**Kick-off: modular VTOL tail-sitter drone**

Survey and inspection crews want one small electric aircraft that rises upright from rough ground, flies to the site on wings, and lands on its tail. We expect to sell 60 a year. It is a premium tool: weight and dependability come before cost, but cost is watched.

**Flight**
- Payload: 0.15 kg in the nose, looking forward. It must also fly without payload.
- Take-off mass, loaded: at most 2.5 kg.
- Full thrust: 29 N.
- Hover: 0.11 h on one charge.
- Wing-borne range: at least 15 km on one charge.
- Manoeuvres to 4 g.

**Ground**
- Stands unaided on a 15 degree slope, in grass 80 mm high.
- Survives a touchdown equal to a 40 mm drop onto level ground.
- Dry weather, dust, up to 30 °C.

**Handling**
- Packs into a case space of 850 x 330 x 230 mm, without tools and with no main part taken off.
- The battery is changed without tools. One action from outside makes the rotors safe.
- A damaged body, wing or tail section can be exchanged with hand tools.

**Must accept**
- Camera and video units 30 to 33 mm square, with M2 holes on a 25.5 mm square.
- Autopilot with M3 holes on a 30.5 mm square.

**Making**
We have a small assembly and prototype shop. Outside suppliers cover machining, sheet metal, castings, mouldings, printed parts, composites, springs, finishing and electronics.

Please come back with a layout, the load cases, a making and assembly plan, and a plain verdict on each target above.

**Design reasoning**

Lengths are in mm. z is height above the ground, x runs along the span, and the spine faces -y.

**1. What the aircraft must carry**
- The mass estimate is 1.7 kg empty. Printed skins and fittings could bring it to 1.95 kg, so I size lift for 2.1 kg with payload: 20.6 N.
- At 4 g that is 82 N. The wings are three quarters of the lifting area, so each takes about 30 N, 278 out from its pivot. That is 30 x 0.278 = 8.3 N m at the root.
- The payload moves the centre of mass by 0.15 x 248 / 2.1 = 18, from about z 436 to 454.

**2. One thrust unit in the tail**
- Four rotors on the wings would have more disc area and hover on less power. But they put motors and power leads beyond the folding joints.
- A single rotor leaves its torque to be balanced by vanes.
- I choose two opposed rotors on one axis, 178 and 140 across. At hover each takes about 0.17 N m, at 16,400 and 20,400 rpm, so the torques cancel. Shaft power is 0.17 x (1,717 + 2,136) = 655 W. With 110 W of motor loss that makes about 770 W.
- Full thrust needs 0.24 N m each. The 1300 KV motor then draws 0.24 / 0.00735 = 33 A and the 1500 KV motor 38 A. The controllers are rated at 45 A.
- A 250 pair would save power, but its lower blades would hang to 36 above the ground. These hang to 91, clear of the grass.

**3. Steering by tilting the motors**
- A gimbal tilts both motors 15 degrees each way. In hover this gives 20.6 x sin 15 x 0.235 = 1.25 N m about the centre of mass.
- Two 0.55 N m servos work together through ball links. They give 1.1 N m in pitch and 0.8 in yaw. Swinging about 0.25 kg at a 40 radius up to 500 deg/s in 0.02 s takes some 0.17 N m; the rest covers gyroscopic and air loads.
- The ring and platform are milled 6061, on four 3 x 8 x 4 bearings. A ball-shaped cowl closes the tail with a gap of 1.7.

**4. Wings that trim and fold with one drive**
- Spread, the wings span 1,284, so they must fold or come off. Plug-on wings break the packing rule and cannot trim.
- Swinging from 40 to 50 degrees moves the wings' lift by 278 x (sin 50 - sin 40) = 34 along the body, which covers the payload's shift.
- A servo on each wing could let the two disagree. One M6 x 1 screw moves a crosshead, two links and two 20 levers. Its lead angle of 3.4 degrees is below the friction angle, so it holds without power.
- The 0.09 N m gear motor gives about 140 N. That is 2.2 N m on both wings when fully spread, 1.8 when folded and 2.8 at 44 degrees. If the whole 0.32 kg of wings and drive hung at mid-wing, it would need 1.0. All 10 N of cruise drag placed there would need 2.2 at 44 degrees. Fully spread it would need 3.1, more than the drive has, but cruise uses only 40 to 50 degrees.
- Each 8 pin runs in two lined bushes 9.1 apart: 8.34 / 0.0091 = 920 N, or 38 MPa on 8 x 3.
- A 10 x 4 carbon strip is the spar. Just outside the root it sees 30 x 210 / 26.7 = 236 MPa.

**5. Legs that stand wide and pack straight**
- With straight legs the feet would stand some 43 from the middle, and the aircraft would tip at under 5 degrees. Splayed 35 degrees they stand 189 and 200 out.
- Each leg is a 17 x 16 carbon tube. At 60 N on a foot it sees 60 x 188 / 104 = 109 MPa.
- Landing presses the leg into its stop. A sprung 6 bolt locks it at either end, and a finger frees it.

**6. A skin that does not carry the wings alone**
- Two 1.5 phenolic laminate keel plates and three bulkheads form the frame. The shells are 0.8 PA12.
- Laid-up shells would be lighter, but each would need a mould and bonded-in fittings. At 60 a year I print lips, bosses and ribs with the skin.
- Long prints shrink unevenly, so each long screwed cover is located at one height, and its other screws stand in slots.

**7. How the pieces are made**

| Family | Process | What it asks |
|---|---|---|
| Shells, spine, leg frame, wing skins, canards | sintered PA12 | open hollows; reamed pivots and guides |
| Keel plates, frame bulkheads, side fins | routed laminate | round slot ends beyond the joint |
| Pivot, tail and motor plates, screw cage | cut and bent 5052 | bends of one thickness; holes made in jigs |
| Wing roots, levers, links | laser-cut 7075 | flat outlines; eyes finished after cutting |
| Ring, platform, hubs, web | milled aluminium | access from both faces and the edges |
| Pins, screw, latch bolts | turned | bores and diameters in line |

Bought: motors, controllers, servos, gear motor, blades, battery, bearings, spars, leg tubes, cameras, radios and sensors.

**8. Power, cables and air**
- Six 21700 cells give 21.6 V and 5 Ah. The supply is sized for 38 A in hover and 68 A at most, through connectors rated 45 A and 90 A peak.
- At 38 A, four fifths of the charge lasts 0.8 x 5 / 38 = 0.105 h, short of the 0.11 asked. With about 0.1 kg of cables the aircraft weighs 2.2 kg, takes 38 x (2.2 / 2.1)^1.5 = 40.7 A and lasts 0.098 h. So the autopilot keeps a tenth of the charge for landing, not a fifth. That gives 0.9 x 5 / 40.7 = 0.11 h with nothing to spare, and leaves 44 s of hover to land in. The pack must still be shown to deliver it at that current.
- An outside arming plug cuts rotors and servos. The sweep motor is fed ahead of it, so the wings can fold with the rotors dead.
- The motor leads are tied to the tilting plate and hang in a bow to the leg frame.
- The pitot hose runs to a sensor on the wing bulkhead.
- About 4 l/s of air through the tail would warm by 110 / (0.004 x 1.2 x 1,005) = 23 K.

**9. Assembly**
1. Bond the keel plates, two bulkheads and front shell.
2. Fit tray and controllers.
3. Build legs and thrust unit as the tail module. Fix it with four M3 screws from below, then slide on the tail shell.
4. Build wings, sweep drive and fins on the spine. Screw it to the body and fit its cover.
5. Fit canards, boards and the payload drawer, then the back cover.
6. Strap in the battery, latch the hatch, and insert the arming plug.

**Service:** the tail module leaves by the same four screws once its shell is off and its leads are undone. With the spine cover off, a wing comes out when its lever is off, its cross dowel is punched out and its pin drawn. A leg comes off once its latch bolt and hinge screw are out. The battery lies under a latched hatch.

**10. Verdict on the brief**

| Target | Verdict |
|---|---|
| Payload 0.15 kg, or none | carried in all sums; trim to be tested |
| 2.5 kg loaded | met by estimate, 2.1 + 0.1 of cables = 2.2 kg at most |
| 29 N thrust | to be tested |
| Hover 0.11 h | to be tested; 0.9 x 5 / 40.7 = 0.11 h at 2.2 kg with cables and a tenth of the charge kept, with nothing to spare; if the pack gives less or the mass grows, larger cells or a lighter airframe are needed before release |
| 15 km | 0.9 x 108 Wh / 580 W at 36 m/s gives 21.7 km, less what take-off uses, as the tenth kept is for landing; to be tested |
| 4 g | to be tested; root at 270 MPa, plate dowel at about 180, both 8% higher at 2.2 kg with cables (32.4 N a wing), bonds to be proof-loaded |
| 15 degree slope | met, atan(189 / 454) = 22.6 degrees |
| 80 grass | met, lowest blade at 91 |
| 40 drop | to be tested |
| Dust, 30 °C | to be tested |
| Case | met, 766 x 296 x 199 |
| Packing, battery, making safe | met, no tools; folding the wings needs a charged pack |
| Exchange of sections | met for tail, spine and wings; a damaged front shell means a new bonded forebody with its own receivers, compass, radio and airspeed sensor, into which the screwed equipment is moved |
| Camera and autopilot fixings | met, 25.5 and 30.5 squares |
| Cost | not costed |

**Trade-offs and open points**
- Flights are short. Twenty minutes would need larger wings and rotors.
- The neutral point probably lies ahead of the centre of mass, so cruise depends on the autopilot. This is open: the neutral point's place and the canards' authority must be worked out for 40 to 50 degrees of sweep before the first flight.
- A 50 drop, about 60 N a foot, may bring the leg frame to 46 MPa against the nylon's 48. That is too close to release: the frame must be worked out for repeated landings at 2.2 kg, and thickened where it falls short.
- The wings have no hand release, so a dead drive keeps them out of the case, and their slot has no seal against dust. Both must be drawn, or the buyer asked to do without.
- The gimbal has no hard stops. They must be added, or the tail shown to stay clear at full servo travel.
- Wings meet spread legs at 77 degrees. So the autopilot ends the sweep at 60 while the arming plug is in, and takes the command to fold only with the plug out. The legs are folded first, by hand.

design.py (build123d, millimetres) builds the pieces and their assembly, and ends with product, the parts list, where each made piece names the folder of its shop programs. Its other words: bodies: what moves as one, the first standing still; joins: how the copies of a body hold; joints: a tree, each at 0 in the pose drawn; after: joints that move first; holds_by: the pair that keeps a setting, or hand, or load; stops: copies that meet at the end of a range; loops: pins that close a linkage; couples: gears, screws, belts and cables; followers: pushed along until they touch; springs: their two ends; cables: drawn only; order: each copy with the way it comes from, and how far; show: about six seconds of the product at work; yearly: how many are made in a year; spec: the ratings, loads, sizes and flows of such a product; drives: what moves each axis; tools: tool points with their payload; balances: it walks, flies, swims or balances; tolerances: datums, sizes and fits that matter, by piece. Part 1 of 5:

FILE: design.py
"""Modular VTOL tail-sitter, standing on its legs: z runs from tail to nose, x along the span, and the spine faces -y."""
import functools
import math

from build123d import *


# Body. Rows are (z, half width, half depth).
TAIL_Z, JOINT_Z, NOSE_Z = 205, 323, 703
DEPTH = 46  # half depth
SKIN = 0.8
SEAM = 0.15  # half the gap between two shells
FLAT, FULL_X, FULL_Y = 0.5, 0.8, 0.74  # share of the width that is flat, and how full the corners are
FOREBODY = [[(JOINT_Z, 74, DEPTH), (407, 77.5, DEPTH), (491, 79, DEPTH), (575, 79, DEPTH), (659, 79, DEPTH)],
            [(659, 79, DEPTH), (669, 78.2, DEPTH), (678, 75, 45.5), (686, 69.5, 44.3), (692.5, 63.5, 42), (698, 56, 38)],
            [(698, 56, 38), (701.3, 37, 27), (NOSE_Z, 18, 16)]]
TAIL = [[(TAIL_Z, 37, 35.5), (208.5, 42, 39), (214, 45.5, 41.5), (223, 48.7, 44), (234, 51, 45.5), (245, 52.5, DEPTH)],
        [(245, 52.5, DEPTH), (264, 55, DEPTH), (284, 59.5, DEPTH), (303, 67.5, DEPTH), (JOINT_Z, 74, DEPTH)]]
SPLIT_Y, LIP = 14, 3  # the back cover's seam and its overlap
BACK_HOLE, WELL_D, WELL_WALL, BACK_FIXED_Z = 2.9, 5.4, 1, 500  # the back cover's screws; the middle pair locates it
SHELL_FLOAT = 1.4  # the far screws of the long covers stand in slots, this much longer than wide, which take the prints' shrinkage
WINDOW_X, WINDOW_Y, WINDOW_Z, WINDOW_LEAN = 57.3, -42, 560, 18
WINDOW_W, WINDOW_H, BEZEL, BEZEL_T, PANE_T = 25, 32, 2, 2.6, 1
LENS_Y, LENS_D, BELLY_D = -3, 20, 16  # nose and belly windows
NOSE_VENT_X, NOSE_VENT_Z, NOSE_VENT_L, NOSE_VENTS = 20, 648, 12, 3  # inlets for the video transmitter's air
COMPASS_X, COMPASS_Y, COMPASS_Z = -55, -28, 682  # on a shelf in the nose, far from motors, magnet and power leads
PITOT_X, PITOT_Y, PITOT_Z, PITOT_L = -34, -12, 701, 15
VENT_X, VENT_Z, VENT_L, VENT_PITCH, VENTS = 47, 346, 22, 7, 6  # cooling inlets in the back cover
HATCH_X, HATCH_Z, HATCH_R, HATCH_GAP, LEDGE = 30, (364, 594), 5, 0.3, 2  # battery hatch
LATCH_W, LATCH_L, LATCH_T, LATCH_GAP, BARB, BARB_L = 14, 13, 1.8, 3, 1.5, 5  # the barb reaches past the hatch's play and the prints' shrinkage
DRIVER_D = 5  # holes in the flanks for the driver of the tray's screws
PORT_X, PORT_Z, PORT = 60, 412, (5, 1.5)  # static ports

# Frame
BOARD_T, CUTTER = 1.5, 1.5
SLOT_PLAY, LEAD_IN = 0.2, 0.3
KEEL_X, KEEL_BACK, KEEL_TOP, KEEL_HORN = 24, 20, 664, (-26, 675)
WING_BULKHEAD_Z, NOSE_BULKHEAD_Z, LAP_Y = 598, 668, -12
KEEL_TABS, TAB_W = (-26, 8), 12
TRAY_Z0, TRAY_Z1, TRAY_T, TRAY_WALL = 334, 594, 1.2, 8
BATTERY, BATTERY_Z, STRAP_Z, STRAP_W = (43.5, 40.5, 144), 447.5, 522, 20  # two bundles of three 21700 cells, end to end
PACK_SOCKET_Y, PACK_SOCKET_L, PACK_PLUG_L = 28, 13, 12
POWER_BOARD, POWER_HOLES, POWER_Z, POWER_Y = (45, 68, 1.6), (38, 61), 370, 6
SOCKETS = {"battery": (0, 7.6), "arming": (15.8, 14.9), "right controller": (-12.6, 18.5), "left controller": (-7.6, 28.7), "autopilot": (0, -1), "gear motor": (-17.5, -1), "video": (0, -30.3),
           "right canard": (-19.5, -21.5), "right tilt": (-15.5, -21.5), "left tilt": (15.5, -21.5), "left canard": (19.5, -21.5)}  # on the power board
PILOT_HOLES, PILOT_Z, PILOT_Y, DAMPER_H = 30.5, 426, 7, 8
ESC_Z, ESC_Y, ESC_HOLES = 370, -2, 42
BATTERY_PADS, LOOP_PITCH, WIRE_HOLE = 9, 13.2, 3.5  # between the battery lead's solder holes, and between the arming loop's screw terminals
CAMERA, CAMERA_H, CAMERA_LENS, CAMERA_HOLES = 30, 16, 14, 25.5
VIDEO, VIDEO_H = 33, 10
BELLY_CAMERA, BELLY_Y, BELLY_DROP, BELLY_HOLES = (14, 16, 17), 30, 10, 9

# Spine. On the wing planes u runs outward from the middle and n toward -y.
WING_Y, DIHEDRAL, KINK = -53.2, 5, 6
SPINE_TOP, SPINE_END, SPINE_Y = 679, 254, -76
SPINE_NOSE, SPINE_HEEL = 657, 273  # where the face begins and ends
COVER_W, BASE_W, COVER_LEAN = (34.2, 38.2), (36.8, 41), 3.2  # half widths at the end and at the top
COVER_WALL, COVER_R = 0.8, 3.5
SLOT_N, DECK_N, WEB = 4.05, 5.25, 5.5  # half height of the wing slot, top of the deck, half width of the web between the folded wings
EAR_Z, EAR_X, LUG_X, LUG_Z = 466, 45, 23, 242
NUB_Z, NUB_W, NUB_L, NUB_H = 470, 17, 26, 9
DORSAL_Z, DORSAL_CHORD, DORSAL_H, DORSAL_TIP, DORSAL_TIP_CHORD = 411, 46, 70, 336, 30
AERIAL_Z, SPINE_PORT_Z = 385, 466  # cable ways
AERIAL_D, AERIAL_L, AERIAL_RAKE = 1.6, 82, 41  # a quarter wave at 868 MHz

# Wings. Rows are (span, leading edge, chord, thickness, share of the camber).
PIVOT_U, PIVOT_Z, SWEEP = 27, 639, 44
WING_L, WING_RAKE, CUFF_L = 618, 43, 134  # the cuff's seam
CUFF = [(-4, 19.5, 39, 7.6, 0), (70, 19, 38, 7.6, 0.5), (CUFF_L, 18.6, 37, 6.8, 1)]
PANEL = [CUFF[-1], (415, 16.7, 32.6, 6.6, 1), (WING_L, 15.4, 29.4, 3.6, 1)]  # nylon on a carbon spar
DROOP = (0.15, 0.44)  # of nose and trailing edge, in thicknesses: a flat underside, 4.5% of camber and 3 degrees of incidence
FOIL, WING_FOIL, FULL_FOIL = (0.3, 0.64, 0.3, 0.72), (0.33, 0.68, 0.33, 0.74), (0.35, 0.82, 0.45, 0.8)  # thickest place, fullness of the nose, and two handles of the tail
SPAR, SPAR_Y, SPAR_X = (400, 10, 4), 6, 12
ROOT_R, ROOT_T, ROOT_L, ROOT_BACK = 14, 5, 68, -3
BOND = 0.1

# Sweep drive
PIN_D, PIN_SQUARE, SQUARE_PLAY, PIN_FOOT = 8, 5.5, 0.07, -7.8
PIN_FIT, PLAY, SEAT, DOWEL_FIT = 0.02, 0.04, 0.01, 0.02  # fits of located pins, of running pins, of ball bearings (N7) and of dowels
ROOT_DOWEL = (3, 20)
PIN_HOLE, MAGNET, WASHER_D, WASHER_T = 7, (4, 2), 16, 0.5
SHOULDER_D, SHOULDER_L = 4, 2.5  # links and fins of 2 sheet keep 0.3 of end play at the sheet's upper limit, paint included
PLATE_T, INNER_T, SPACER_D, SPACER_BORE = 2, 3, 6, 3.2
PLATE_N, BED_N = SLOT_N + PLATE_T, SLOT_N + INNER_T
PLATE_Z0, PLATE_Z1, POST_U, POST_Z0, POST_Z1 = 611, 671.5, 20, 616, 666.5
PIVOT_WEB_W, PIVOT_WEB_Z, DOWEL, DOWEL_Z = 6, (612, 650), (3, 12), (624, 646)
PLATE_EYE = (8, 12.5, (628, 649))  # lightening holes beside the band between the two bushes
MOUNT_U, MOUNT_Z, MOUNT_GRIP, MOUNT_PAD = 16, (617, 659), 9, 9
BEAM_W, BEAM_H, CLEAT = 5, 6.4, (1.6, 14, 9)
LEVER, LEVER_T, LEVER_N = 20, 3, 6.6
LINK, LINK_T, CROSS_U, CROSS_L, CROSS_REACH = 62, 2, 18, 14, 31
SHEET_T = 2.5  # screw cage and tail plates, bent at a radius of one thickness
SCREW_Y, CAGE_Y, CAGE_Z0, CAGE_Z1, CAGE_W, CAGE_HOLES = -67.3, -55.8, 544, 603.5, 14, (556, 590)
ROD_X, ROD_Y, ROD, GUIDE_D, GUIDE_Z, CAGE_EAR = 9.6, -70.3, (3, 60), 6.6, (-16, 9), 4
GEAR_MOTOR_Z, GEAR_MOTOR_D, GEAR_MOTOR_L, GEAR_MOTOR_HOLES = 524, 12, 42, 9.5
COUPLING_Z, OLDHAM, OLDHAM_HUB, SCREW_FOOT, SCREW_COLLAR, LEAD = 528.5, (9.5, 12.7), 4.6, 537, (7, 2), 1
SWITCH_U, SWITCH_FREE, SWITCH_PRESS, SWITCH_STROKE, SWITCH_HOLES, SWITCH_PEG = 29, 6.6, 1.2, 1.6, 6.5, 1.8
ENCODER, ENCODER_HOLES, ENCODER_GAP, ENCODER_SOCKET = (17, 28, 1), 22, 4, (3.5, -4)

# Fins
FIN_U, FIN_Z, FIN_N, FIN_T, FIN_SWEEP = 24, 414, 9.5, 2, 35
FIN_L, FIN_RAKE, FIN_R, FIN_TIP = 176, 37, 18.4, 12.8
FIN_FOLD, FIN_STOP_R, FIN_STOP_D, FIN_STOP_ARC, FIN_RELIEF, FIN_RAMP = 90 - FIN_SWEEP, 14, 4, 40, 0.9, 166
COIL_R, COIL_WIRE, COIL_PITCH, COIL_TURNS, COIL_LEG, COIL_HOOK, COIL_N = 7, 0.9, 0.95, 3, 8, 3, 5.5
COIL_HOOK_R, COIL_FREE = 1.3, -55  # free, the spring stands so many degrees past the spread fin
FIN_BOSS_D, FIN_RIB_T, FIN_RIB_Z, FIN_RIB_U = 11.5, 1.6, (-13.5, 10), -9.5  # the springs' arbors, and the ribs round them, from the fins' pivots

# Canards. Rows as for the wings.
CANARD_Z = 616
CANARD = [(80, 15.5, 33, 6.4), (148, 1.5, 33, 4.4)]
CANARD_ROOM = [(104, 10.5, 33, 5.7), CANARD[1]]  # hollow beyond the shaft, and open at the tip
CANARD_SERVO_X, CANARD_TUBE, CANARD_FEET, CANARD_COUPLING, COUPLING_D = 41.5, (63.5, 74), (53, 66), 10.3, 9
SHAFT_D, SHAFT_X, SHAFT_FLAT, SHAFT_FLATS = 4, (58.5, 100.5), 1.5, (62.5, 82)  # its flats run from the ends to here

SERVO_L, SERVO_W, SERVO_UP, SERVO_DOWN, SERVO_AXIS, SERVO_EAR = 22.8, 12.2, 6.8, 15.9, 6.1, 2.5
SERVO_HOLES, SERVO_COLLAR, SERVO_TOP, SPLINE_D = (-19.2, 8.6), 10.8, 13.8, 4.8

# Legs
HIP_X, HIP_Y, HIP_Z, LEG_AZIMUTH, SPLAY = 69, 35, 302.5, 54, 35
BLOCK_X, BLOCK_Y, BLOCK_Z, BLOCK_R, BLOCK_WALL, WAIST_X = (42, 88), (17, 53), 288, 8, SKIN, 76
BOLT_D, BOLT_NECK, BOLT_R, BOLT_STROKE, BOLT_BITE = 6, 3.5, 14, 4.7, 4  # the legs' latch bolts, so far above the hinges
BOLT_COLLAR, BOLT_END, BOLT_WAY, BOLT_SPRING = 10, 27.3, 14.5, (0.5, 5, 12, 16)  # the spring's wire, outside, fitted and free length
KEEPER_AT, KEEPER_SEAT = 14.5, 0.8  # the heads on the blocks are the screws that keep these bolts
TUBE_D, TUBE_BORE, TUBE_L, TUBE_START, FOOT_R = 17, 16, 330, 26, 4
TONGUE_R, TONGUE_T, COLLAR_L, SPIGOT_L, HIP_PIN, HIP_GRIP, PLUG_BORE, TONGUE_EYES = 7.5, 6, 2, 22, 4, 12, 14.5, ((9, -10), (5, 7))
HEEL_R, BOLT_PLAY = 4.9, 0.1  # the tongue's heel round the bolt's two holes
PLUG_HEAD_D, PLUG_HEAD_Z = 19.4, -3  # as turned, before the tongue is milled
LEG_L = (HIP_Z - FOOT_R - (TUBE_D / 2 - FOOT_R) * math.sin(math.radians(SPLAY))) / math.cos(math.radians(SPLAY)) + FOOT_R
CROSS_WEB_Y, CROSS_WEB_T, CHORD_W, CHORD_T, DECK_T, FRAME_GRIP = 30, 1.6, 9, 2.4, 1.5, 2.5
RANGER_X, RANGER_Z, RANGER_TILT = 67, 293.5, 30  # it looks out past the rotors
ARMING_X, ARMING_Z, ARMING_GRIP = -73, 281, 11
XT90, XT90_PITCH, XT90_CUP, XT90_MOUTH, XT60_PITCH = (21, 10.3, 21), 11, (6, 6), (19, 8.3, 10), 7.2
EYE_X, EYE_Y = 36, -7  # the motors' leads are tied to these eyes
WAY_Z = BLOCK_Z + 6  # floor of the cable ways between the leg blocks; the arming socket's leads rise into the left one

# Gimbal, about its centre
GIMBAL_Z, TILT = 219, 15
RING_IN, RING_X, RING_Y, RING_H, RING_BOSS, RING_PAD, RING_R = (20.5, 25.5), 24.9, 28.6, 7, 11, 7, 10
PLATFORM_Z, PLATFORM_WEB, PLATFORM_R, PLATFORM_POCKET, LUG, LUG_R = (-4.5, 3.5), 2.5, 15, 26, (16, 12), 3
SLEEVE_D, SLEEVE_BORE, SLEEVE_IN, TRUNNION_HOLE = 8, 6.5, 2, 8
SIDE_X, SHIM = 26.5, 1
BALL_X, BALL_Y, BALL_Z, BALL_D, BALL_HALF, TAB_Y, TAB_HALF, TAB_FORK = 17, 23, 15, 5, 3.5, 19.5, 13, 6.5
PHASE_D, PHASE_R, PHASE_ANGLE, OUTLET, TIE_Z, TIE = 5, 22, 22, (6.6, 3.8), 18, (2.5, 1)  # the motors' leads
TILT_SERVO_Z, TAIL_BULKHEAD_Z, STRUT_RISE, FLANGE_X, FLANGE_Y = 272, 257, 22, 16, 13

# Propulsion
MOTOR_D, MOTOR_H, MOTOR_BASE, MOTOR_HOLES, BELL_HOLES = 34, 23, 29, 19, 19
COWL_R, COWL_Z, COWL_TOP, COWL_GAP, COWL_THROAT = 35, 195, 214.5, 1.7, 19
SPINNER_Z, SPINNER_R, SPINNER_SLOT, SPINNER_WALL, SPINNER_CHAMFER = (163, 193.5), (24.3, 27.8), 21, 1.3, 3
SPINNER_EYE, SPINNER_VENT, SPINNER_BOLT, SPINNER_PAD, TIE_X, TIE_T, TIE_FOOT = 20.5, (11, 2), 15.5, 2.5, 7.5, 2, 166
HUB_MARK = (7, 3.5)  # a centre drill's dimple
TRIM_D, TRIM_DEPTH, TRIM_R, TRIM_ANGLES = 2.4, 3, 19, (48, 72, 108, 132)  # pockets for balancing putty in the spinner's floor
UPPER_Z, UPPER_R, UPPER_TIP, UPPER_PITCH, UPPER_PARK = 184.5, 15.5, 89, 140, 14  # 7 x 5.5 in
LOWER_Z, LOWER_R, LOWER_TIP, LOWER_PITCH, LOWER_PARK = 156, 5.5, 70, 165, -34
BLADE_ROOT_R, BLADE_ROOT_T, BLADE_PIN, BLADE_THREAD, BLADE_WASHER, BLADE_CHORD = 3.5, 6, 3, 2, 0.5, 17
HUB_W, HUB_END, HUB_FLANGE, HUB_ARM, LOWER_HUB_TOP, STEADY_DEPTH = 11.6, 4, 3, 6.5, 176, 3
CHEEK_T = (HUB_W - BLADE_ROOT_T - 0.1) / 2  # the shoulder of a blade's bolt seats on the far cheek of its hub

X, Y, Z = Vector(1, 0, 0), Vector(0, 1, 0), Vector(0, 0, 1)
SIDES = (1, -1)
CORNERS = [(a, b) for a in SIDES for b in SIDES]
HALF_TURN = (Location(), Rot(0, 0, 180))
ADD, CUT, KEEP = Mode.ADD, Mode.SUBTRACT, Mode.INTERSECT
BOTTOM, TOP = (Align.CENTER, Align.CENTER, Align.MIN), (Align.CENTER, Align.CENTER, Align.MAX)


def sin(angle):
    return math.sin(math.radians(angle))


def cos(angle):
    return math.cos(math.radians(angle))


def polar(radius, angle):
    return radius * cos(angle), radius * sin(angle)


def seat(point, up, along=None):
    """The place of a screw or pin whose head points up."""
    return Plane(origin=point, z_dir=up, x_dir=along).location


def normal(side):
    return Vector(-side * sin(DIHEDRAL), -cos(DIHEDRAL), 0) if side else -Y


def spot(side, u, z, n, turn=0):
    """A place on the wing plane of that side (0: the flat middle): z is its normal, x points outward, raised by turn."""
    out = Vector(side * cos(DIHEDRAL), -sin(DIHEDRAL), 0) if side else X
    origin = Vector(side * KINK, WING_Y, z) + out * (u - KINK * abs(side)) + normal(side) * n
    return seat(origin, normal(side), out * cos(turn) + Z * sin(turn))


def surface(side, u, z, n, sweep):
    """The place of a wing or fin: the left one is the right one turned over."""
    return spot(side, u, z, n, -sweep) * Rot(90 - 90 * side, 0, 0)


def sunk(places, depth):
    return [place * Pos(0, 0, -depth) for place in places]


def cross_z(sweep):
    """Where the crosshead stands at that sweep."""
    du, dz = polar(LEVER, 180 + SWEEP - sweep)
    return PIVOT_Z + dz - math.sqrt(LINK ** 2 - (CROSS_U - PIVOT_U - du) ** 2)


# Places of screws and parts
FRONT, INNER = -DEPTH, SKIN - DEPTH
CROSS_Z, LINK_N = cross_z(SWEEP), LEVER_N + LEVER_T
LINK_ANGLE = -math.degrees(math.acos((CROSS_U - PIVOT_U + LEVER) / LINK))
BACK_SCREWS = [seat((s * x, SPLIT_Y + 1.5, z), Y) for s in SIDES for x, z in ((68.5, 340), (72.5, BACK_FIXED_Z), (72.5, 652))]
PLATE_SCREWS = [*(spot(s, POST_U, POST_Z1, PLATE_N) for s in SIDES), spot(0, 0, POST_Z0, PLATE_N)]
SPACERS = [*sunk(PLATE_SCREWS[:2], PLATE_T), spot(0, 0, POST_Z1, SLOT_N)]
DOWELS = [spot(0, 0, z, PLATE_N) for z in DOWEL_Z]
PLATE_EYES = [spot(s, PLATE_EYE[1], z, PLATE_N) for s in SIDES for z in PLATE_EYE[2]]
BUSH_SEATS = {inner: [spot(s, PIVOT_U, PIVOT_Z, -SLOT_N if inner else SLOT_N) * Rot(0 if inner else 180, 0, 0) for s in SIDES] for inner in (True, False)}
MOUNT_SCREWS = [spot(s, MOUNT_U, z, -BED_N - MOUNT_GRIP) * Rot(180, 0, 0) for s in SIDES for z in MOUNT_Z]
CAGE_SCREWS = [seat((0, CAGE_Y - SHEET_T + 16, z), Y) for z in CAGE_HOLES]
POST_Y, COVER_GRIP = WING_Y - PLATE_N, 16
COVER_SCREWS = [seat((0, POST_Y + COVER_GRIP, z), Y) for z in (POST_Z1, BATTERY_Z + 4.5, 330.5)]  # the driver passes beside the boards and over the battery's foot
DORSAL_SCREWS = [seat((0, SPINE_Y + COVER_WALL, z), Y) for z in (AERIAL_Z + 16, AERIAL_Z + 7)]
AERIAL = seat((0, SPINE_Y, AERIAL_Z), (0, cos(AERIAL_RAKE), sin(AERIAL_RAKE)))
DORSAL = seat((0, SPINE_Y, DORSAL_Z), -X, -Y)
GEAR_MOTOR_SCREWS = [seat((s * GEAR_MOTOR_HOLES / 2, SCREW_Y, GEAR_MOTOR_Z + 2), Z) for s in SIDES]
RODS = [Pos(s * ROD_X, ROD_Y, CAGE_Z1) for s in SIDES]
OLDHAM_SCREWS = [seat((0, SCREW_Y - 3 - r, COUPLING_Z + z), -Y) for r, z in ((1, OLDHAM_HUB / 2), (2, OLDHAM[1] - OLDHAM_HUB / 2))]
ROOT_PIN = Rot(0, 0, 90 + SWEEP) * seat((ROOT_DOWEL[1] / 2, 0, 0), X)  # in the wing's coordinates
ENCODER_AT = spot(1, PIVOT_U, PIVOT_Z, -BED_N - ENCODER_GAP - ENCODER[2])
ENCODER_SCREWS = [ENCODER_AT * Pos(0, s * ENCODER_HOLES / 2) * Rot(180, 0, 0) for s in SIDES]
SWITCHES = [spot(1, SWITCH_U, cross_z(sweep) + way * (CROSS_L / 2 + SWITCH_FREE - SWITCH_PRESS), DECK_N, 90 + 90 * way) for sweep, way in ((0, -1), (90, 1))]
FIN_SEAT_N = FIN_N - (SHOULDER_L - FIN_T) / 2
FIN_PIVOTS = [spot(s, FIN_U, FIN_Z, FIN_SEAT_N) for s in SIDES]
FIN_PLUNGERS = [seat(spot(s, FIN_U, FIN_Z + FIN_R + 0.1, FIN_N + FIN_T / 2).position, -Z) for s in SIDES]
FIN_INSERTS = [place * Pos(0, 0, -9.2) * Rot(180, 0, 0) for place in FIN_PLUNGERS]
LINK_PIVOTS = [spot(s, u, z, LINK_N) for s in SIDES for u, z in ((PIVOT_U - LEVER, PIVOT_Z), (CROSS_U, CROSS_Z))]
WINDOWS = [seat((s * WINDOW_X, WINDOW_Y, WINDOW_Z), (s * sin(WINDOW_LEAN), -cos(WINDOW_LEAN), 0), (cos(WINDOW_LEAN), s * sin(WINDOW_LEAN), 0)) for s in SIDES]
CANARDS = [Pos(0, SPLIT_Y, CANARD_Z) * Rot(0, 0, 90 - 90 * s) for s in SIDES]
CANARD_SERVO = seat((CANARD_SERVO_X, 0, 0), X, -Z)
CANARD_SERVO_SCREWS = [CANARD_SERVO * Pos(x, 0) * Rot(180, 0, 0) for x in SERVO_HOLES]
CANARD_MOUNT_SCREWS = [seat((x, 0, WING_BULKHEAD_Z - CANARD_Z), -Z) for x in CANARD_FEET]
CANARD_GRUB = seat((SHAFT_X[0] + 2.1, 0, SHAFT_FLAT + 3), Z)
COUPLING_SCREW = CANARD_SERVO * Pos(0, 0, SERVO_TOP + 0.9)
ESCS = [seat((s * (KEEL_X + BOARD_T), ESC_Y, ESC_Z), s * X, Z) for s in SIDES]
TRAY_SCREWS = [*(esc * Pos(s * ESC_HOLES / 2, 0, 1) for esc in ESCS for s in SIDES), *(seat((s * (KEEL_X + BOARD_T), ESC_Y, z), s * X) for s in SIDES for z in (470, 575))]
POWER_AT = seat((0, POWER_Y, POWER_Z), Y, -X)
POWER_SCREWS = [POWER_AT * Pos(a * POWER_HOLES[0] / 2, b * POWER_HOLES[1] / 2, POWER_BOARD[2]) for a in SIDES for b in SIDES]
DAMPERS = [seat((a * PILOT_HOLES / 2, PILOT_Y, PILOT_Z + b * PILOT_HOLES / 2), Y) for a in SIDES for b in SIDES]
CAMERA_SCREWS = [seat((a * CAMERA_HOLES / 2, LENS_Y + b * CAMERA_HOLES / 2, NOSE_BULKHEAD_Z - VIDEO_H), -Z) for a in SIDES for b in SIDES]
BELLY_SCREWS = [Pos(s * BELLY_HOLES / 2, BELLY_Y, NOSE_BULKHEAD_Z + BOARD_T) for s in SIDES]
BELLY_WINDOW = seat((0, DEPTH, NOSE_BULKHEAD_Z - BELLY_DROP), Y)
COMPASS = seat((COMPASS_X, COMPASS_Y, COMPASS_Z), -Z, X)
PACK_PLUG = seat((0, PACK_SOCKET_Y, BATTERY_Z - PACK_SOCKET_L), -Z, X)
FRAME_NUTS = [Pos(a * 50, b * 22, JOINT_Z + BOARD_T) for a in SIDES for b in SIDES]
FRAME_WASHERS = [place * seat((0, 0, -BOARD_T - FRAME_GRIP), -Z) for place in FRAME_NUTS]
FLANGE_SCREWS = [seat((a * FLANGE_X, b * FLANGE_Y, JOINT_Z), Z) for a in SIDES for b in SIDES]  # their heads locate the tail module in the leg bulkhead
TAIL_SCREWS = [seat((s * x, DEPTH, z), Y) for x, z in ((20, 306), (7, TAIL_BULKHEAD_Z)) for s in SIDES]
SIDE_SCREWS = [seat((a * (SIDE_X + SHEET_T), b * 4, TAIL_BULKHEAD_Z), a * X) for a in SIDES for b in SIDES]
HIPS = [Pos(a * HIP_X, b * HIP_Y, HIP_Z) * Rot(0, 0, b * (90 - a * (90 - LEG_AZIMUTH))) for a in SIDES for b in SIDES]  # x points outward
HIP_PINS = [hip * Rot(a * b * 90, 0, 0) * Pos(0, 0, HIP_GRIP / 2) for hip, (a, b) in zip(HIPS, CORNERS)]
HIP_NUTS = [place * Rot(0, 0, 90) for place in sunk(HIP_PINS, HIP_GRIP + 2.4)]
LEGS = [hip * Rot(0, -SPLAY, 0) for hip in HIPS]
BOLT_X, BOLT_Z = polar(BOLT_R, 90 + SPLAY / 2)
BOLT_SHOULDER = BOLT_BITE - TONGUE_T / 2
BOLT_FLOOR = BOLT_SHOULDER - BOLT_COLLAR - BOLT_SPRING[2]
HEEL_SHIFT = HEEL_R - BOLT_X - TONGUE_R + 0.2  # a leg is drawn so far off its stop before it comes out
BOLTS = [hip * seat((BOLT_X, 0, BOLT_Z), -a * b * Y) for hip, (a, b) in zip(HIPS, CORNERS)]  # z points to the button, from the tongue's middle
KEEPERS = [hip * Pos(BOLT_X, -a * b * KEEPER_AT, JOINT_Z + KEEPER_SEAT - HIP_Z) for hip, (a, b) in zip(HIPS, CORNERS)]
GIMBAL = Pos(0, 0, GIMBAL_Z)
PITCH_BEARINGS = [seat((s * (SIDE_X + SHEET_T), 0, GIMBAL_Z), s * X) for s in SIDES]
YAW_BEARINGS = [seat((0, s * RING_Y, GIMBAL_Z), s * Y) for s in SIDES]
LUGS = [(a * LUG[0], b * LUG[1]) for a in SIDES for b in SIDES]
MOTOR_BOLTS = [polar(MOTOR_HOLES / 2, 45 + 90 * k) for k in range(4)]
MOTOR_PLATE_Z = PLATFORM_Z[1] + PLATE_T
LOWER_MOTOR = GIMBAL * Pos(0, 0, PLATFORM_Z[0]) * Rot(0, 0, PHASE_ANGLE - 90) * Rot(180, 0, 0)  # hangs under the platform and drives the upper rotor
UPPER_MOTOR = GIMBAL * Pos(0, 0, MOTOR_PLATE_Z) * Rot(0, 0, -PHASE_ANGLE - 90)  # stands on it and drives the lower rotor
HANGING_BOLTS, STANDING_BOLTS = ([tuple((motor * Pos(*p)).position)[:2] for p in MOTOR_BOLTS] for motor in (LOWER_MOTOR, UPPER_MOTOR))
PHASE_X, PHASE_Y = polar(PHASE_R, PHASE_ANGLE - 90)
TIE_TAB_Y = PHASE_Y - PHASE_D / 2
BELL_Z = GIMBAL_Z + PLATFORM_Z[0] - MOTOR_H
UPPER_ROTOR, LOWER_ROTOR = Pos(0, 0, UPPER_Z) * Rot(0, 0, UPPER_PARK), Pos(0, 0, LOWER_Z) * Rot(0, 0, LOWER_PARK)
UPPER_HINGES = [UPPER_ROTOR * Rot(0, 0, a) * Pos(UPPER_R, 0) for a in (0, 180)]
LOWER_HINGES = [LOWER_ROTOR * Rot(0, 0, a) * Pos(LOWER_R, 0) for a in (0, 180)]
HUB_SCREWS = [seat((0, s * BELL_HOLES / 2, BELL_Z - UPPER_Z - HUB_FLANGE), -Z) for s in SIDES]
SPINNER_SCREWS = [seat((0, s * SPINNER_BOLT, BELL_Z - UPPER_Z - HUB_FLANGE - SPINNER_PAD), -Z) for s in SIDES]
BLADE_SCREW = seat((0, HUB_W / 2, 0), Y)  # at a blade's hinge
STEADY = seat((0, 0, -HUB_END), -Z)  # the long shaft's third bearing, in the upper hub
TILT_SERVOS = [seat((s * SIDE_X, 0, TILT_SERVO_Z), -s * X, -Z) for s in SIDES]
HORN_BALLS = [seat((s * BALL_X, BALL_Y, TILT_SERVO_Z), s * X, -Z) for s in SIDES]
TAB_BALLS = [seat((s * BALL_X, BALL_Y, GIMBAL_Z + BALL_Z), Y, Z) for s in SIDES]
CAGE_BEARINGS = [seat((0, SCREW_Y, CAGE_Z0), -Z), seat((0, SCREW_Y, CAGE_Z1), Z)]
ARMING = seat((ARMING_X, 0, ARMING_Z), -X, -Y)
RANGER = seat((RANGER_X, 0, RANGER_Z), (-sin(RANGER_TILT), 0, cos(RANGER_TILT)), Y)

# Ball bearings: bore, outside, width, flange diameter, flange thickness
F693, MF106, MF84 = (3, 8, 4, 9.5, 0.9), (6, 10, 3, 11.2, 0.6), (4, 8, 3, 9.2, 0.6)
# Ball plunger: thread, length, ball, stroke, width and depth of the slot
PLUNGER_M4 = (4, 9, 2.5, 0.8, 0.6, 0.7)
# The long prints lie on the diagonals of the powder bed
SPINE_NEST = Rot(45, 0, 0) * Pos(0, -WING_Y, -(SPINE_TOP + SPINE_END) / 2)
PANEL_NEST = Rot(90, 0, 47)


def block(xs, ys, zs, mode=ADD, at=(Location(),)):
    """A box between two x, two y and two z."""
    with Locations(*[place * Pos(sum(xs) / 2, sum(ys) / 2, sum(zs) / 2) for place in at]):
        Box(abs(xs[1] - xs[0]), abs(ys[1] - ys[0]), abs(zs[1] - zs[0]), mode=mode)


def boss(places, d, depth, mode=ADD):
    """A cylinder under each place; a negative depth stands on it."""
    with Locations(*places):
        Cylinder(d / 2, abs(depth), align=TOP if depth > 0 else BOTTOM, mode=mode)


def drill(places, d, depth):
    boss(places, d, depth, CUT)


def bore(places, d, depth):
    """A seat under each place, with a lead-in."""
    with Locations(*places):
        Cylinder(d / 2, depth, align=TOP, mode=CUT)
        Cone(d / 2, d / 2 + LEAD_IN, LEAD_IN, align=TOP, mode=CUT)


def pegs(places, d, depth):
    """The cylinders of boss, to be added or cut together with others."""
    return [(place * Pos(0, 0, -max(depth, 0))) * Solid.make_cylinder(d / 2, abs(depth)) for place in places]


def long_pegs(places, d, depth, fixed_z):
    """Pegs for a cover's screws: round at the height that locates the cover, and drawn out along the body elsewhere."""
    with BuildSketch(Plane.XZ.offset(-places[0].position.Y)) as outlines:
        for place in places:
            with Locations((place.position.X, place.position.Z)):
                if math.isclose(place.position.Z, fixed_z):
                    Circle(d / 2)
                else:
                    SlotCenterToCenter(SHELL_FLOAT, d, rotation=90)
    return extrude(outlines.sketch, amount=depth, dir=-Y, mode=Mode.PRIVATE).solids()


def bricks(xs, ys, zs, at=(Location(),)):
    """The boxes of block, to be added or cut together with others."""
    return [(place * Pos(min(xs), min(ys), min(zs))) * Solid.make_box(*(abs(b - a) for a, b in (xs, ys, zs))) for place in at]


def turned(*profile):
    """The solid of a profile of (radius, z) about z."""
    with BuildPart() as part:
        with BuildSketch(Plane.XZ):
            Polygon(*profile, align=None)
        revolve(axis=Axis.Z)
    return part.part


def nested(part, nest):
    with BuildPart() as laid:
        add(nest * part)
    return laid.part


# ---------------------------------------------------------------- body

def body_section(z, a, b):
    """Flat at front and back, with full round flanks."""
    flat = FLAT * a
    with BuildSketch(Plane.XY.offset(z)) as section:
        with BuildLine():
            for s in SIDES:
                Line((-flat, s * b), (flat, s * b))
                for t in SIDES:
                    Bezier((s * flat, t * b), (s * (flat + FULL_X * (a - flat)), t * b), (s * a, t * FULL_Y * b), (s * a, 0))
        make_face()
    return section.sketch


def inset_rows(rows, wall):
    """The rows moved inward, square to the skin."""
    moved = []
    for k, (z, a, b) in enumerate(rows):
        before, after = rows[max(k - 1, 0)], rows[min(k + 1, len(rows) - 1)]
        slope = math.degrees(math.atan2(before[1] - after[1], after[0] - before[0]))
        if z == JOINT_Z:
            moved.append((z, a - wall / cos(slope), b - wall))
        elif z in (NOSE_Z, TAIL_Z):
            moved.append((z - math.copysign(wall, slope), a - wall / 2, b - wall / 2))
        else:
            moved.append((z - wall * sin(slope), a - wall * cos(slope), b - wall * (1 if b > DEPTH - 3 else max(cos(slope), 0.7))))
    return moved


@functools.cache
def skin(tail, wall=0.0):
    """The solid forebody or tail, less a wall."""
    stretches = TAIL if tail else FOREBODY
    rows = sorted({row for stretch in stretches for row in stretch})
    moved = dict(zip(rows, inset_rows(rows, wall)))
    with BuildPart() as solid:
        for stretch in stretches:
            loft([body_section(*moved[row]) for row in stretch])
    return solid.part


def half_width(z):
    rows = FOREBODY[0]
    return next(p[1] + (q[1] - p[1]) * (z - p[0]) / (q[0] - p[0]) for p, q in zip(rows, rows[1:]) if p[0] <= z <= q[0])


def canard_holes():
    return pegs([place * seat((90, 0, 0), X) for place in CANARDS], 6, 20)


def encoder_window(depth):
    return bricks((-ENCODER[0] / 2 - 1, ENCODER[0] / 2 + 1), (-ENCODER[1] / 2 - 1, ENCODER[1] / 2 + 1), (-2, depth), [ENCODER_AT])


def window_boxes(margin, zs):
    return bricks((-WINDOW_W / 2 - margin, WINDOW_W / 2 + margin), (-WINDOW_H / 2 - margin, WINDOW_H / 2 + margin), zs, WINDOWS)


@functools.cache
def forebody_wall():
    with BuildPart() as wall:
        add(skin(False))
        add(skin(False, SKIN), mode=CUT)
    return wall.part


def make_front_shell():
    wide, edge, spine_screws, span = (-90, 90), SPLIT_Y - 2 * SEAM, (*CAGE_SCREWS, *COVER_SCREWS), KEEL_X - BOND
    rows = [Pos(0, INNER, z) for z in MOUNT_Z]
    with BuildPart() as lip:  # it locates the back cover
        add(skin(False, SKIN + 0.2))
        block(wide, (SPLIT_Y - 1, SPLIT_Y + LIP), (JOINT_Z + 5, 690), KEEP)
        for place, more in (*zip(BACK_SCREWS[:3], (SHELL_FLOAT, 0, SHELL_FLOAT)), (CANARDS[0], 0)):
            block(wide, (0, 30), (-4.2 - more, 4.2 + more), CUT, [Pos(0, 0, place.position.Z)])
    with BuildPart() as fittings:
        block(wide, (SPLIT_Y - LIP, edge), (JOINT_Z + 4, 691))
        add(lip.part)
        add(skin(False, SKIN + 1), mode=CUT)
        add([*(lug for p in BACK_SCREWS for lug in bricks((p.position.X - math.copysign(3.4, p.position.X), 1.3 * p.position.X), (SPLIT_Y - 7, edge), (p.position.Z - 3.4, p.position.Z + 3.4))),
             *window_boxes(1, (-1.5, 3)), *pegs([Pos(0, LENS_Y, NOSE_Z)], LENS_D + 3, 2.2), *pegs([Pos(PITOT_X, PITOT_Y, NOSE_Z)], 4, 10),
             *bricks((-25, 6), (-8, 20), (-1, 0), [COMPASS])])
        add(skin(False, SKIN / 2), mode=KEEP)
    with BuildSketch(Plane.XZ.offset(DEPTH - 10)) as ports:
        with Locations(*[(s * PORT_X, PORT_Z) for s in SIDES]):
            SlotOverall(*PORT, rotation=90)
    with BuildPart() as shell:
        add(forebody_wall())
        block(wide, (-60, SPLIT_Y - SEAM), (JOINT_Z - 1, NOSE_Z + 1), KEEP)
        # pads and ribs lead the spine's screws to the keel plates
        add([fittings.part, *pegs(sunk(BACK_SCREWS, 1.5), 5.6, 1), *(pad for p in spine_screws for pad in pegs([p], 8, p.position.Y - INNER + 0.5)),
             *bricks((-span, span), (INNER - 0.5, INNER + 1.6), (-1, 1), [Pos(0, 0, p.position.Z) for p in spine_screws])])
        # the wings are bolted to two beams, whose cleats are bonded to the keel plates' faces
        add([*pegs(MOUNT_SCREWS, MOUNT_PAD, MOUNT_GRIP), *pegs([seat((0, WING_Y + BED_N, POST_Z1), -Y)], 7, 0.6), *bricks((-span, span), (-0.5, BEAM_H), (-BEAM_W / 2, BEAM_W / 2), rows),
             *bricks((-span, span), (INNER - 0.5, INNER + 0.5), MOUNT_Z),  # a doubler between them
             *(cleat for s in SIDES for cleat in bricks((s * span, s * (span - CLEAT[0])), (-0.5, CLEAT[1]), (-CLEAT[2] / 2 - 0.2, CLEAT[2] / 2 + 0.2), rows))])
        add([*pegs(sunk(MOUNT_SCREWS, -1), 3.4, 11), *long_pegs(sunk(COVER_SCREWS, -1), 3.4, 11, POST_Z1), *pegs(sunk(CAGE_SCREWS, -1), 2.9, 8), *pegs(PLATE_SCREWS[2:], 4, 14.7), *pegs(sunk(BACK_SCREWS, 1.5), 3.5, 5.5), *window_boxes(BOND, (0, 5)), *window_boxes(-BEZEL, (-5, 1)), *encoder_window(6),
             *pegs([seat((0, INNER + 1, z), Y) for z in (SPINE_PORT_Z, AERIAL_Z)], 7, 3), *pegs([Pos(0, LENS_Y, NOSE_Z + 1)], LENS_D + 2 * BOND, 2),
             *pegs([Pos(0, LENS_Y, NOSE_Z)], LENS_D - 3, 4), *pegs([Pos(PITOT_X, PITOT_Y, NOSE_Z)], 2 + BOND, 12), *canard_holes(),
             *pegs(sunk(TRAY_SCREWS, -30), DRIVER_D, -30), extrude(ports.sketch, amount=10, mode=Mode.PRIVATE)], mode=CUT)
    return shell.part


def hatch_outline(inset, y):
    with BuildSketch(Plane.XZ.offset(-y)) as outline:
        with Locations((0, sum(HATCH_Z) / 2)):
            RectangleRounded(2 * (HATCH_X - inset), HATCH_Z[1] - HATCH_Z[0] - 2 * inset, HATCH_R - inset)
    return outline.sketch


def make_back_cover():
    """Opens the avionics bays, and frames the battery hatch"""
    under = DEPTH - SKIN
    with BuildPart() as wells:
        add(long_pegs(sunk(BACK_SCREWS, 1.5), WELL_D + 2 * WELL_WALL, -DEPTH, BACK_FIXED_Z))
        boss([BELLY_WINDOW], BELLY_D + 3, 2)
        add(skin(False, SKIN / 2), mode=KEEP)
    with BuildSketch(Plane.XZ.offset(8 - DEPTH)) as vents:
        with Locations(*[(s * VENT_X, VENT_Z + k * VENT_PITCH) for s in SIDES for k in range(VENTS)]):
            SlotOverall(VENT_L, 3)
        with Locations(*[(s * NOSE_VENT_X, NOSE_VENT_Z + k * VENT_PITCH) for s in SIDES for k in range(NOSE_VENTS)]):
            SlotOverall(NOSE_VENT_L, 3)
    with BuildPart() as ribs:  # they tie the vents' bars together
        for s in SIDES:
            block((s * VENT_X - 1, s * VENT_X + 1), (under - 2.5, DEPTH), (VENT_Z - 4, VENT_Z + (VENTS - 1) * VENT_PITCH + 4))
        add(skin(False, SKIN / 2), mode=KEEP)
    with BuildPart() as ledge:
        extrude(hatch_outline(-LEDGE, DEPTH - SKIN / 2), amount=1.5 * SKIN, dir=-Y)
        extrude(hatch_outline(LEDGE, DEPTH), amount=5, dir=-Y, mode=CUT)
        block((-LATCH_W / 2 - 1, LATCH_W / 2 + 1), (under - 5, under + 5), (HATCH_Z[0] - 5, HATCH_Z[1] + 5), CUT)  # latch and hook reach under the wall
    with BuildPart() as cover:
        add(forebody_wall())
        block((-90, 90), (SPLIT_Y + SEAM, 60), (JOINT_Z - 1, NOSE_Z + 1), KEEP)
        add([wells.part, ledge.part])
        add([*long_pegs(BACK_SCREWS, WELL_D, -DEPTH, BACK_FIXED_Z), *long_pegs(BACK_SCREWS, BACK_HOLE, 2, BACK_FIXED_Z), *canard_holes(), extrude(vents.sketch, amount=-10, mode=Mode.PRIVATE),
             extrude(hatch_outline(0, under), amount=5, dir=Y, mode=Mode.PRIVATE)], mode=CUT)
        add(ribs.part)
        drill(sunk([BELLY_WINDOW], -1), BELLY_D + 2 * BOND, PANE_T + 1)
        drill([BELLY_WINDOW], BELLY_D - 3, 3)
    return cover.part


def make_battery_hatch():
    """Hooks under the back cover at its nose end and latches at the other; pack and plug lie under it"""
    under, (low, high), half = DEPTH - SKIN, HATCH_Z, LATCH_W / 2
    first, knee, root = low + HATCH_GAP, under - LATCH_L, low + HATCH_GAP + LATCH_T + LATCH_GAP
    with BuildPart() as hatch:
        extrude(hatch_outline(HATCH_GAP, under), amount=SKIN, dir=Y)
        block((-half - 0.5, half + 0.5), (under, DEPTH), (low, root), CUT)
        rib = HATCH_X - LEDGE - 0.5
        add([*(part for s in SIDES for part in bricks((s * rib, s * (rib - 0.9)), (under - 4, under), (low + 8, high - 8))),
             *bricks((-half, half), (under - 1.6, under), (high - 8, high - 2)), *bricks((-half, half), (under - 1.6, under - 0.2), (high - 3, high + 3))])
        with BuildSketch(Plane.YZ):  # a finger presses the latch's free leg toward the nose
            with Locations((knee, first + LATCH_T + LATCH_GAP / 2)):
                Circle(LATCH_GAP / 2 + LATCH_T)
                Circle(LATCH_GAP / 2, mode=CUT)
            notches((knee, DEPTH, low, root + 2 * LATCH_T))
            notches((knee, DEPTH + 1.5, first, first + LATCH_T), (knee, DEPTH, root, root + LATCH_T), mode=ADD)
            Polygon((under - BARB_L, first), (under - 0.6, low - BARB), (under - 0.1, low - BARB), (under - 0.1, first), align=None)
        extrude(amount=half, both=True)
    return hatch.part

@functools.cache
def tail_wall():
    with BuildPart() as flange:  # the face on which the halves are bonded
        block((-1.2, 1.2), (-60, 60), (TAIL_Z + 12, BLOCK_Z - 4))
        add([*bricks((-2, 2), (3 - DEPTH, DEPTH - 3), (232, JOINT_Z)), *bricks((-2, 2), (7 - DEPTH, DEPTH - 7), (TAIL_Z, JOINT_Z))], mode=CUT)
        add(skin(True, SKIN / 2), mode=KEEP)
    with BuildPart() as wall:
        add(skin(True))
        add(skin(True, SKIN), mode=CUT)
        add(flange.part)
        add([GIMBAL * Solid.make_sphere(COWL_R + COWL_GAP), *pegs(sunk(TAIL_SCREWS, -1), 2.9, 3), *bricks((-XT90[0] / 2 - 1.6, XT90[0] / 2 + 1.6), (-XT90[1] / 2 - 1.6, 9), (-28, 0), [ARMING]),
             *bricks((BLOCK_X[0] - 0.3, 90), (-60, 60), (BLOCK_Z - 0.3, JOINT_Z + 1), HALF_TURN),
             *bricks((-0.4, 0.4), (DEPTH - 0.3, 60), (246, JOINT_Z + 1), HALF_TURN)], mode=CUT)  # the seam shows as a groove
    return wall.part


def make_tail_shell(side):
    with BuildPart() as shell:
        add(tail_wall())
        block((0, side * 90), (-60, 60), (TAIL_Z - 1, JOINT_Z - 2 * SEAM), KEEP)
    return shell.part


def make_right_tail_shell():
    return make_tail_shell(1)


def make_left_tail_shell():
    return make_tail_shell(-1)


def make_window_bezel():
    """A rim and a tub for the satellite receiver."""
    w, h = WINDOW_W - 2 * BEZEL, WINDOW_H - 2 * BEZEL
    with BuildPart() as bezel:
        with BuildSketch():
            RectangleRounded(WINDOW_W, WINDOW_H, 1.5)
        extrude(amount=BEZEL_T)
        chamfer(bezel.edges().group_by(Axis.Z)[-1], 0.5)
        Box(w - 0.3, h - 0.3, 7, align=TOP)
        block((1.05 - w / 2, w / 2 - 1.05), (1.05 - h / 2, h / 2 - 1.05), (-6, BEZEL_T), CUT)
        block((-w / 2 - BOND, w / 2 + BOND), (-h / 2 - BOND, h / 2 + BOND), (BEZEL_T - 1.2, BEZEL_T), CUT)
        drill([Location()], 6, 8)
    return bezel.part


def make_window_pane():
    with BuildPart() as pane:
        with BuildSketch():
            RectangleRounded(WINDOW_W - 2 * BEZEL, WINDOW_H - 2 * BEZEL, 1)
        extrude(amount=PANE_T)
    return pane.part


def make_nose_window():
    with BuildPart() as pane:
        Cylinder(LENS_D / 2, PANE_T, align=BOTTOM)
    return pane.part


def make_belly_window():
    with BuildPart() as pane:
        Cylinder(BELLY_D / 2, PANE_T, align=BOTTOM)
    return pane.part


# ---------------------------------------------------------------- frame

def cut_outs(*windows, radius=4):
    """Lightening windows (x0, x1, y0, y1) in the sketch at hand."""
    for x0, x1, y0, y1 in windows:
        with Locations(((x0 + x1) / 2, (y0 + y1) / 2)):
            RectangleRounded(abs(x1 - x0), abs(y1 - y0), radius, mode=CUT)


def notches(*slots, mode=CUT):
    for x0, x1, y0, y1 in slots:
        with Locations(((x0 + x1) / 2, (y0 + y1) / 2)):
            Rectangle(abs(x1 - x0), abs(y1 - y0), mode=mode)


def hole_pattern(points, d):
    with Locations(*points):
        Circle(d / 2, mode=CUT)


def routed_slots(*slots):
    """Slots (x0, x1, y0, y1) whose ends the cutter rounds beyond their length."""
    for x0, x1, y0, y1 in slots:
        w, h = abs(x1 - x0), abs(y1 - y0)
        with Locations(((x0 + x1) / 2, (y0 + y1) / 2)):
            SlotCenterToCenter(max(w, h), min(w, h), rotation=90 * (h > w), mode=CUT)


def make_keel_plate():
    """Drawn flat: its x is the aircraft's y, its y the aircraft's z."""
    foot, play, relief = JOINT_Z + BOARD_T, SLOT_PLAY / 2, CUTTER + SLOT_PLAY
    with BuildPart() as keel:
        with BuildSketch():
            notches((INNER, KEEL_BACK, foot, KEEL_TOP), (KEEL_HORN[0], KEEL_BACK, KEEL_TOP, KEEL_HORN[1]), *[(y - TAB_W / 2, y + TAB_W / 2, JOINT_Z, foot) for y in KEEL_TABS], mode=ADD)
            fillet(vertices().filter_by(lambda v: abs(v.X - KEEL_HORN[0]) < 0.01), 4)
            hole_pattern([(y + s * (TAB_W + relief) / 2, foot) for y in KEEL_TABS for s in SIDES], relief)
            routed_slots((INNER, LAP_Y, WING_BULKHEAD_Z - play, WING_BULKHEAD_Z + BOARD_T + play),
                         (LAP_Y, KEEL_BACK, NOSE_BULKHEAD_Z - play, NOSE_BULKHEAD_Z + BOARD_T + play))
            cut_outs((INNER - 9, INNER + 9, PIVOT_Z - ENCODER[1] / 2 - 2, PIVOT_Z + ENCODER[1] / 2 + 2))  # for the encoder
            cut_outs((-39, -12, 332, 395), (-39, 14, 401, 464), (-39, 14, 476, 520), (-39, 14, 526, 569), (-39, -9, 575, 592), (-12, 14, 637, 662))
            cut_outs((-7, 14, 332, 343), (-7, 14, 355, 385), (-4, 14, 581, 592))
            hole_pattern([(2, 620)], 20)  # the wings' moment crosses this bay
            hole_pattern([(p.position.Y, p.position.Z) for p in TRAY_SCREWS if p.position.X > 0], 2.4)
        extrude(amount=BOARD_T)
    return keel.part


def keel_slots(y0, y1):
    return [(s * (KEEL_X - SLOT_PLAY / 2), s * (KEEL_X + BOARD_T + SLOT_PLAY / 2), y0, y1) for s in SIDES]


def make_leg_bulkhead():
    with BuildPart() as bulkhead:
        with BuildSketch():
            add(body_section(0, half_width(JOINT_Z) - SKIN - 0.9, DEPTH - SKIN - BOND))
            routed_slots(*[slot for y in KEEL_TABS for slot in keel_slots(y - TAB_W / 2 - BOND, y + TAB_W / 2 + BOND)])
            cut_outs((-9, 9, -27, 27), *[(s * 31, s * 66, -15, 15) for s in SIDES], *[(-42, 42, s * 31, s * 40) for s in SIDES], radius=2.9)
            hole_pattern([(p.position.X, p.position.Y) for p in FRAME_NUTS], 4.2)
            hole_pattern([(p.position.X, p.position.Y) for p in FLANGE_SCREWS], 5)
        extrude(amount=BOARD_T)
    return bulkhead.part


def make_wing_bulkhead():
    with BuildPart() as bulkhead:
        with BuildSketch():
            add(body_section(0, half_width(WING_BULKHEAD_Z) - SKIN - 2.3, DEPTH - SKIN - BOND))
            notches((-90, 90, SPLIT_Y + 9, 60))
            routed_slots(*keel_slots(LAP_Y, 60))
            cut_outs((-18, 18, -36, 14), *[(s * 30, s * 68, -31, 8) for s in SIDES])
            hole_pattern([(s * x, SPLIT_Y) for s in SIDES for x in CANARD_FEET], 2.4)
        extrude(amount=BOARD_T)
    return bulkhead.part


def make_nose_bulkhead():
    """The payload's drawer: it slides into the keel plates, and the back cover shuts it in."""
    with BuildPart() as bulkhead:
        with BuildSketch():
            with Locations((0, 7.4)):
                RectangleRounded(2 * KEEL_X + 14, 75, 4)
            routed_slots(*keel_slots(-60, LAP_Y - 0.7))  # the round ends of both slots meet
            cut_outs((-8, 8, LENS_Y - 8, LENS_Y + 8), (-18, 18, -26.5, -20.5), *[(s * 10, s * 26, 16, 40) for s in SIDES], radius=2.9)
            hole_pattern([(p.position.X, p.position.Y) for p in (*CAMERA_SCREWS, *BELLY_SCREWS)], 2.4)
        extrude(amount=BOARD_T)
    return bulkhead.part


def make_equipment_tray():
    """Carries the battery, the autopilot and the power board between the keel plates."""
    faces = [place * Pos(0, 0, KEEL_X - abs(place.position.X)) for place in TRAY_SCREWS]
    pillars, foot = sunk(POWER_SCREWS, POWER_BOARD[2]), BATTERY_Z - 1.5
    with BuildPart() as tray:
        with BuildSketch(Plane.XZ):
            notches((-KEEL_X, KEEL_X, TRAY_Z0, TRAY_Z1), mode=ADD)
            cut_outs((-13, 13, TRAY_Z0 + 2, 398), (-10, 10, 404, foot), (-15, 15, BATTERY_Z + 1, 506), (-15, 15, 538, TRAY_Z1 + 10))
            notches(*[(s * (BATTERY[0] / 2 - 0.1), s * (BATTERY[0] / 2 + 1.3), STRAP_Z - STRAP_W / 2 - 0.5, STRAP_Z + STRAP_W / 2 + 0.5) for s in SIDES])
        extrude(amount=-TRAY_T)
        add([*(wall for s in SIDES for wall in bricks((s * KEEL_X, s * (KEEL_X - 1)), (TRAY_T - TRAY_WALL, TRAY_T), (TRAY_Z0, TRAY_Z1))),
             *(cheek for s in SIDES for cheek in bricks((s * (KEEL_X - 2), s * KEEL_X), (0, 18), (foot, BATTERY_Z + 10))),
             *bricks((-KEEL_X, KEEL_X), (0, 18), (foot, BATTERY_Z)),  # the battery stands on this foot
             *pegs(faces, 5.6, 9.5), *pegs(pillars, 5.6, POWER_Y), *pegs(DAMPERS, 7.6, PILOT_Y)])
        add([*pegs(faces, 1.7, 9.5), *pegs(pillars, 1.7, POWER_Y), *pegs(DAMPERS, 4, PILOT_Y)], mode=CUT)
    return tray.part


# ---------------------------------------------------------------- spine

def roof(n0, n1, half=60, z=SPINE_END - 20, radius=0):
    """The section between two heights over the wing planes; radius rounds it like a bent sheet."""
    def line(n):
        knee = KINK - n * math.tan(math.radians(DIHEDRAL / 2))
        edge = WING_Y - n - (half - knee) * math.tan(math.radians(DIHEDRAL))
        return [(-half, edge), (-knee, WING_Y - n), (knee, WING_Y - n), (half, edge)]
    with BuildSketch(Plane.XY.offset(z)) as section:
        Polygon(*line(n1), *line(n0)[::-1], align=None)
        if radius:
            for n, r in ((n1, radius), (n0, radius + n1 - n0)):
                fillet([v for v in section.vertices() if abs(v.Y - WING_Y + n) < 1e-6 and 0.99 < abs(v.X / line(n)[2][0]) < 1.01], r)
    return section.sketch


def layer(n0, n1, zs, mode=ADD, half=60):
    extrude(roof(n0, n1, half, zs[0]), amount=zs[1] - zs[0], dir=Z, mode=mode)


def spine_width(widths, z):
    return widths[0] + (widths[1] - widths[0]) * (z - SPINE_END) / (SPINE_TOP - SPINE_END)


@functools.cache
def cover_body(wall=0.0):
    """The solid spine cover, less a wall."""
    foot, face, shoulder = -54, SPINE_Y + wall, -60
    with BuildPart() as solid:
        with BuildSketch(Plane.YZ):
            with BuildLine():
                Polyline((shoulder, SPINE_TOP - wall), (foot + wall, SPINE_TOP - wall), (foot + wall, SPINE_END + wall), (face + 13 - wall / 2, SPINE_END + 5 + wall), (face, SPINE_HEEL + wall / 2), (face, SPINE_NOSE))
                Bezier((face, SPINE_NOSE), (face, SPINE_NOSE + 13), (face + 6, SPINE_TOP - wall), (shoulder, SPINE_TOP - wall))
            make_face()
            fillet(vertices().filter_by_position(Axis.Y, SPINE_HEEL - 1, SPINE_HEEL + 1), 6 - wall)
        extrude(amount=50, both=True)
        for z in (SPINE_END - 5, SPINE_TOP + 5):
            with BuildSketch(Plane.XY.offset(z)):
                w, lean = spine_width(COVER_W, z) - wall, COVER_LEAN / (shoulder - SPINE_Y)
                Polygon(*[(s * (w + lean * (y - shoulder)), y) for s, y in ((-1, -50), (-1, -80), (1, -80), (1, -50))], align=None)
        loft(mode=KEEP)
        rims = [e for e in solid.edges() if abs(e.center().X) > 20 and e.bounding_box().min.Y < shoulder - 3 and e.center().Z > SPINE_END + 5 + wall]
        fillet(rims, COVER_R - wall)
    return solid.part


def make_spine_cover():
    fin_edge = FIN_Z + FIN_R - 1
    with BuildPart() as cover:
        add(cover_body())
        add(cover_body(COVER_WALL), mode=CUT)
        layer(-20, SLOT_N, (SPINE_END - 10, SPINE_TOP + 10), CUT)
        layer(0, FIN_N + FIN_T + 0.6, (SPINE_END - 10, fin_edge), CUT)  # the fins fold in under this edge
        with BuildPart():
            boss(sunk(COVER_SCREWS, COVER_GRIP), 7.6, 20)
            add(cover_body(COVER_WALL / 2), mode=KEEP)
        drill(sunk(COVER_SCREWS, COVER_GRIP), 4, 6)
        drill(DORSAL_SCREWS, 2.4, 3)
        drill(sunk([AERIAL], -3), 2.5, 5)
        block((-5.2, 5.2), (SPINE_Y - 1, SPINE_Y + 2), (NUB_Z - 6.2, NUB_Z + 8.2), CUT)
        block((-0.8, 0.8), (SPINE_Y - 1, SPINE_Y + 2.5), (SPINE_HEEL - 5, DORSAL_Z - DORSAL_CHORD), CUT)  # open seam
    return nested(cover.part, SPINE_NEST)


def spine_outline(widths, inset=0):
    return [(s * (spine_width(widths, z) - inset), z) for s, z in ((-1, SPINE_END), (1, SPINE_END), (1, SPINE_TOP), (-1, SPINE_TOP))]
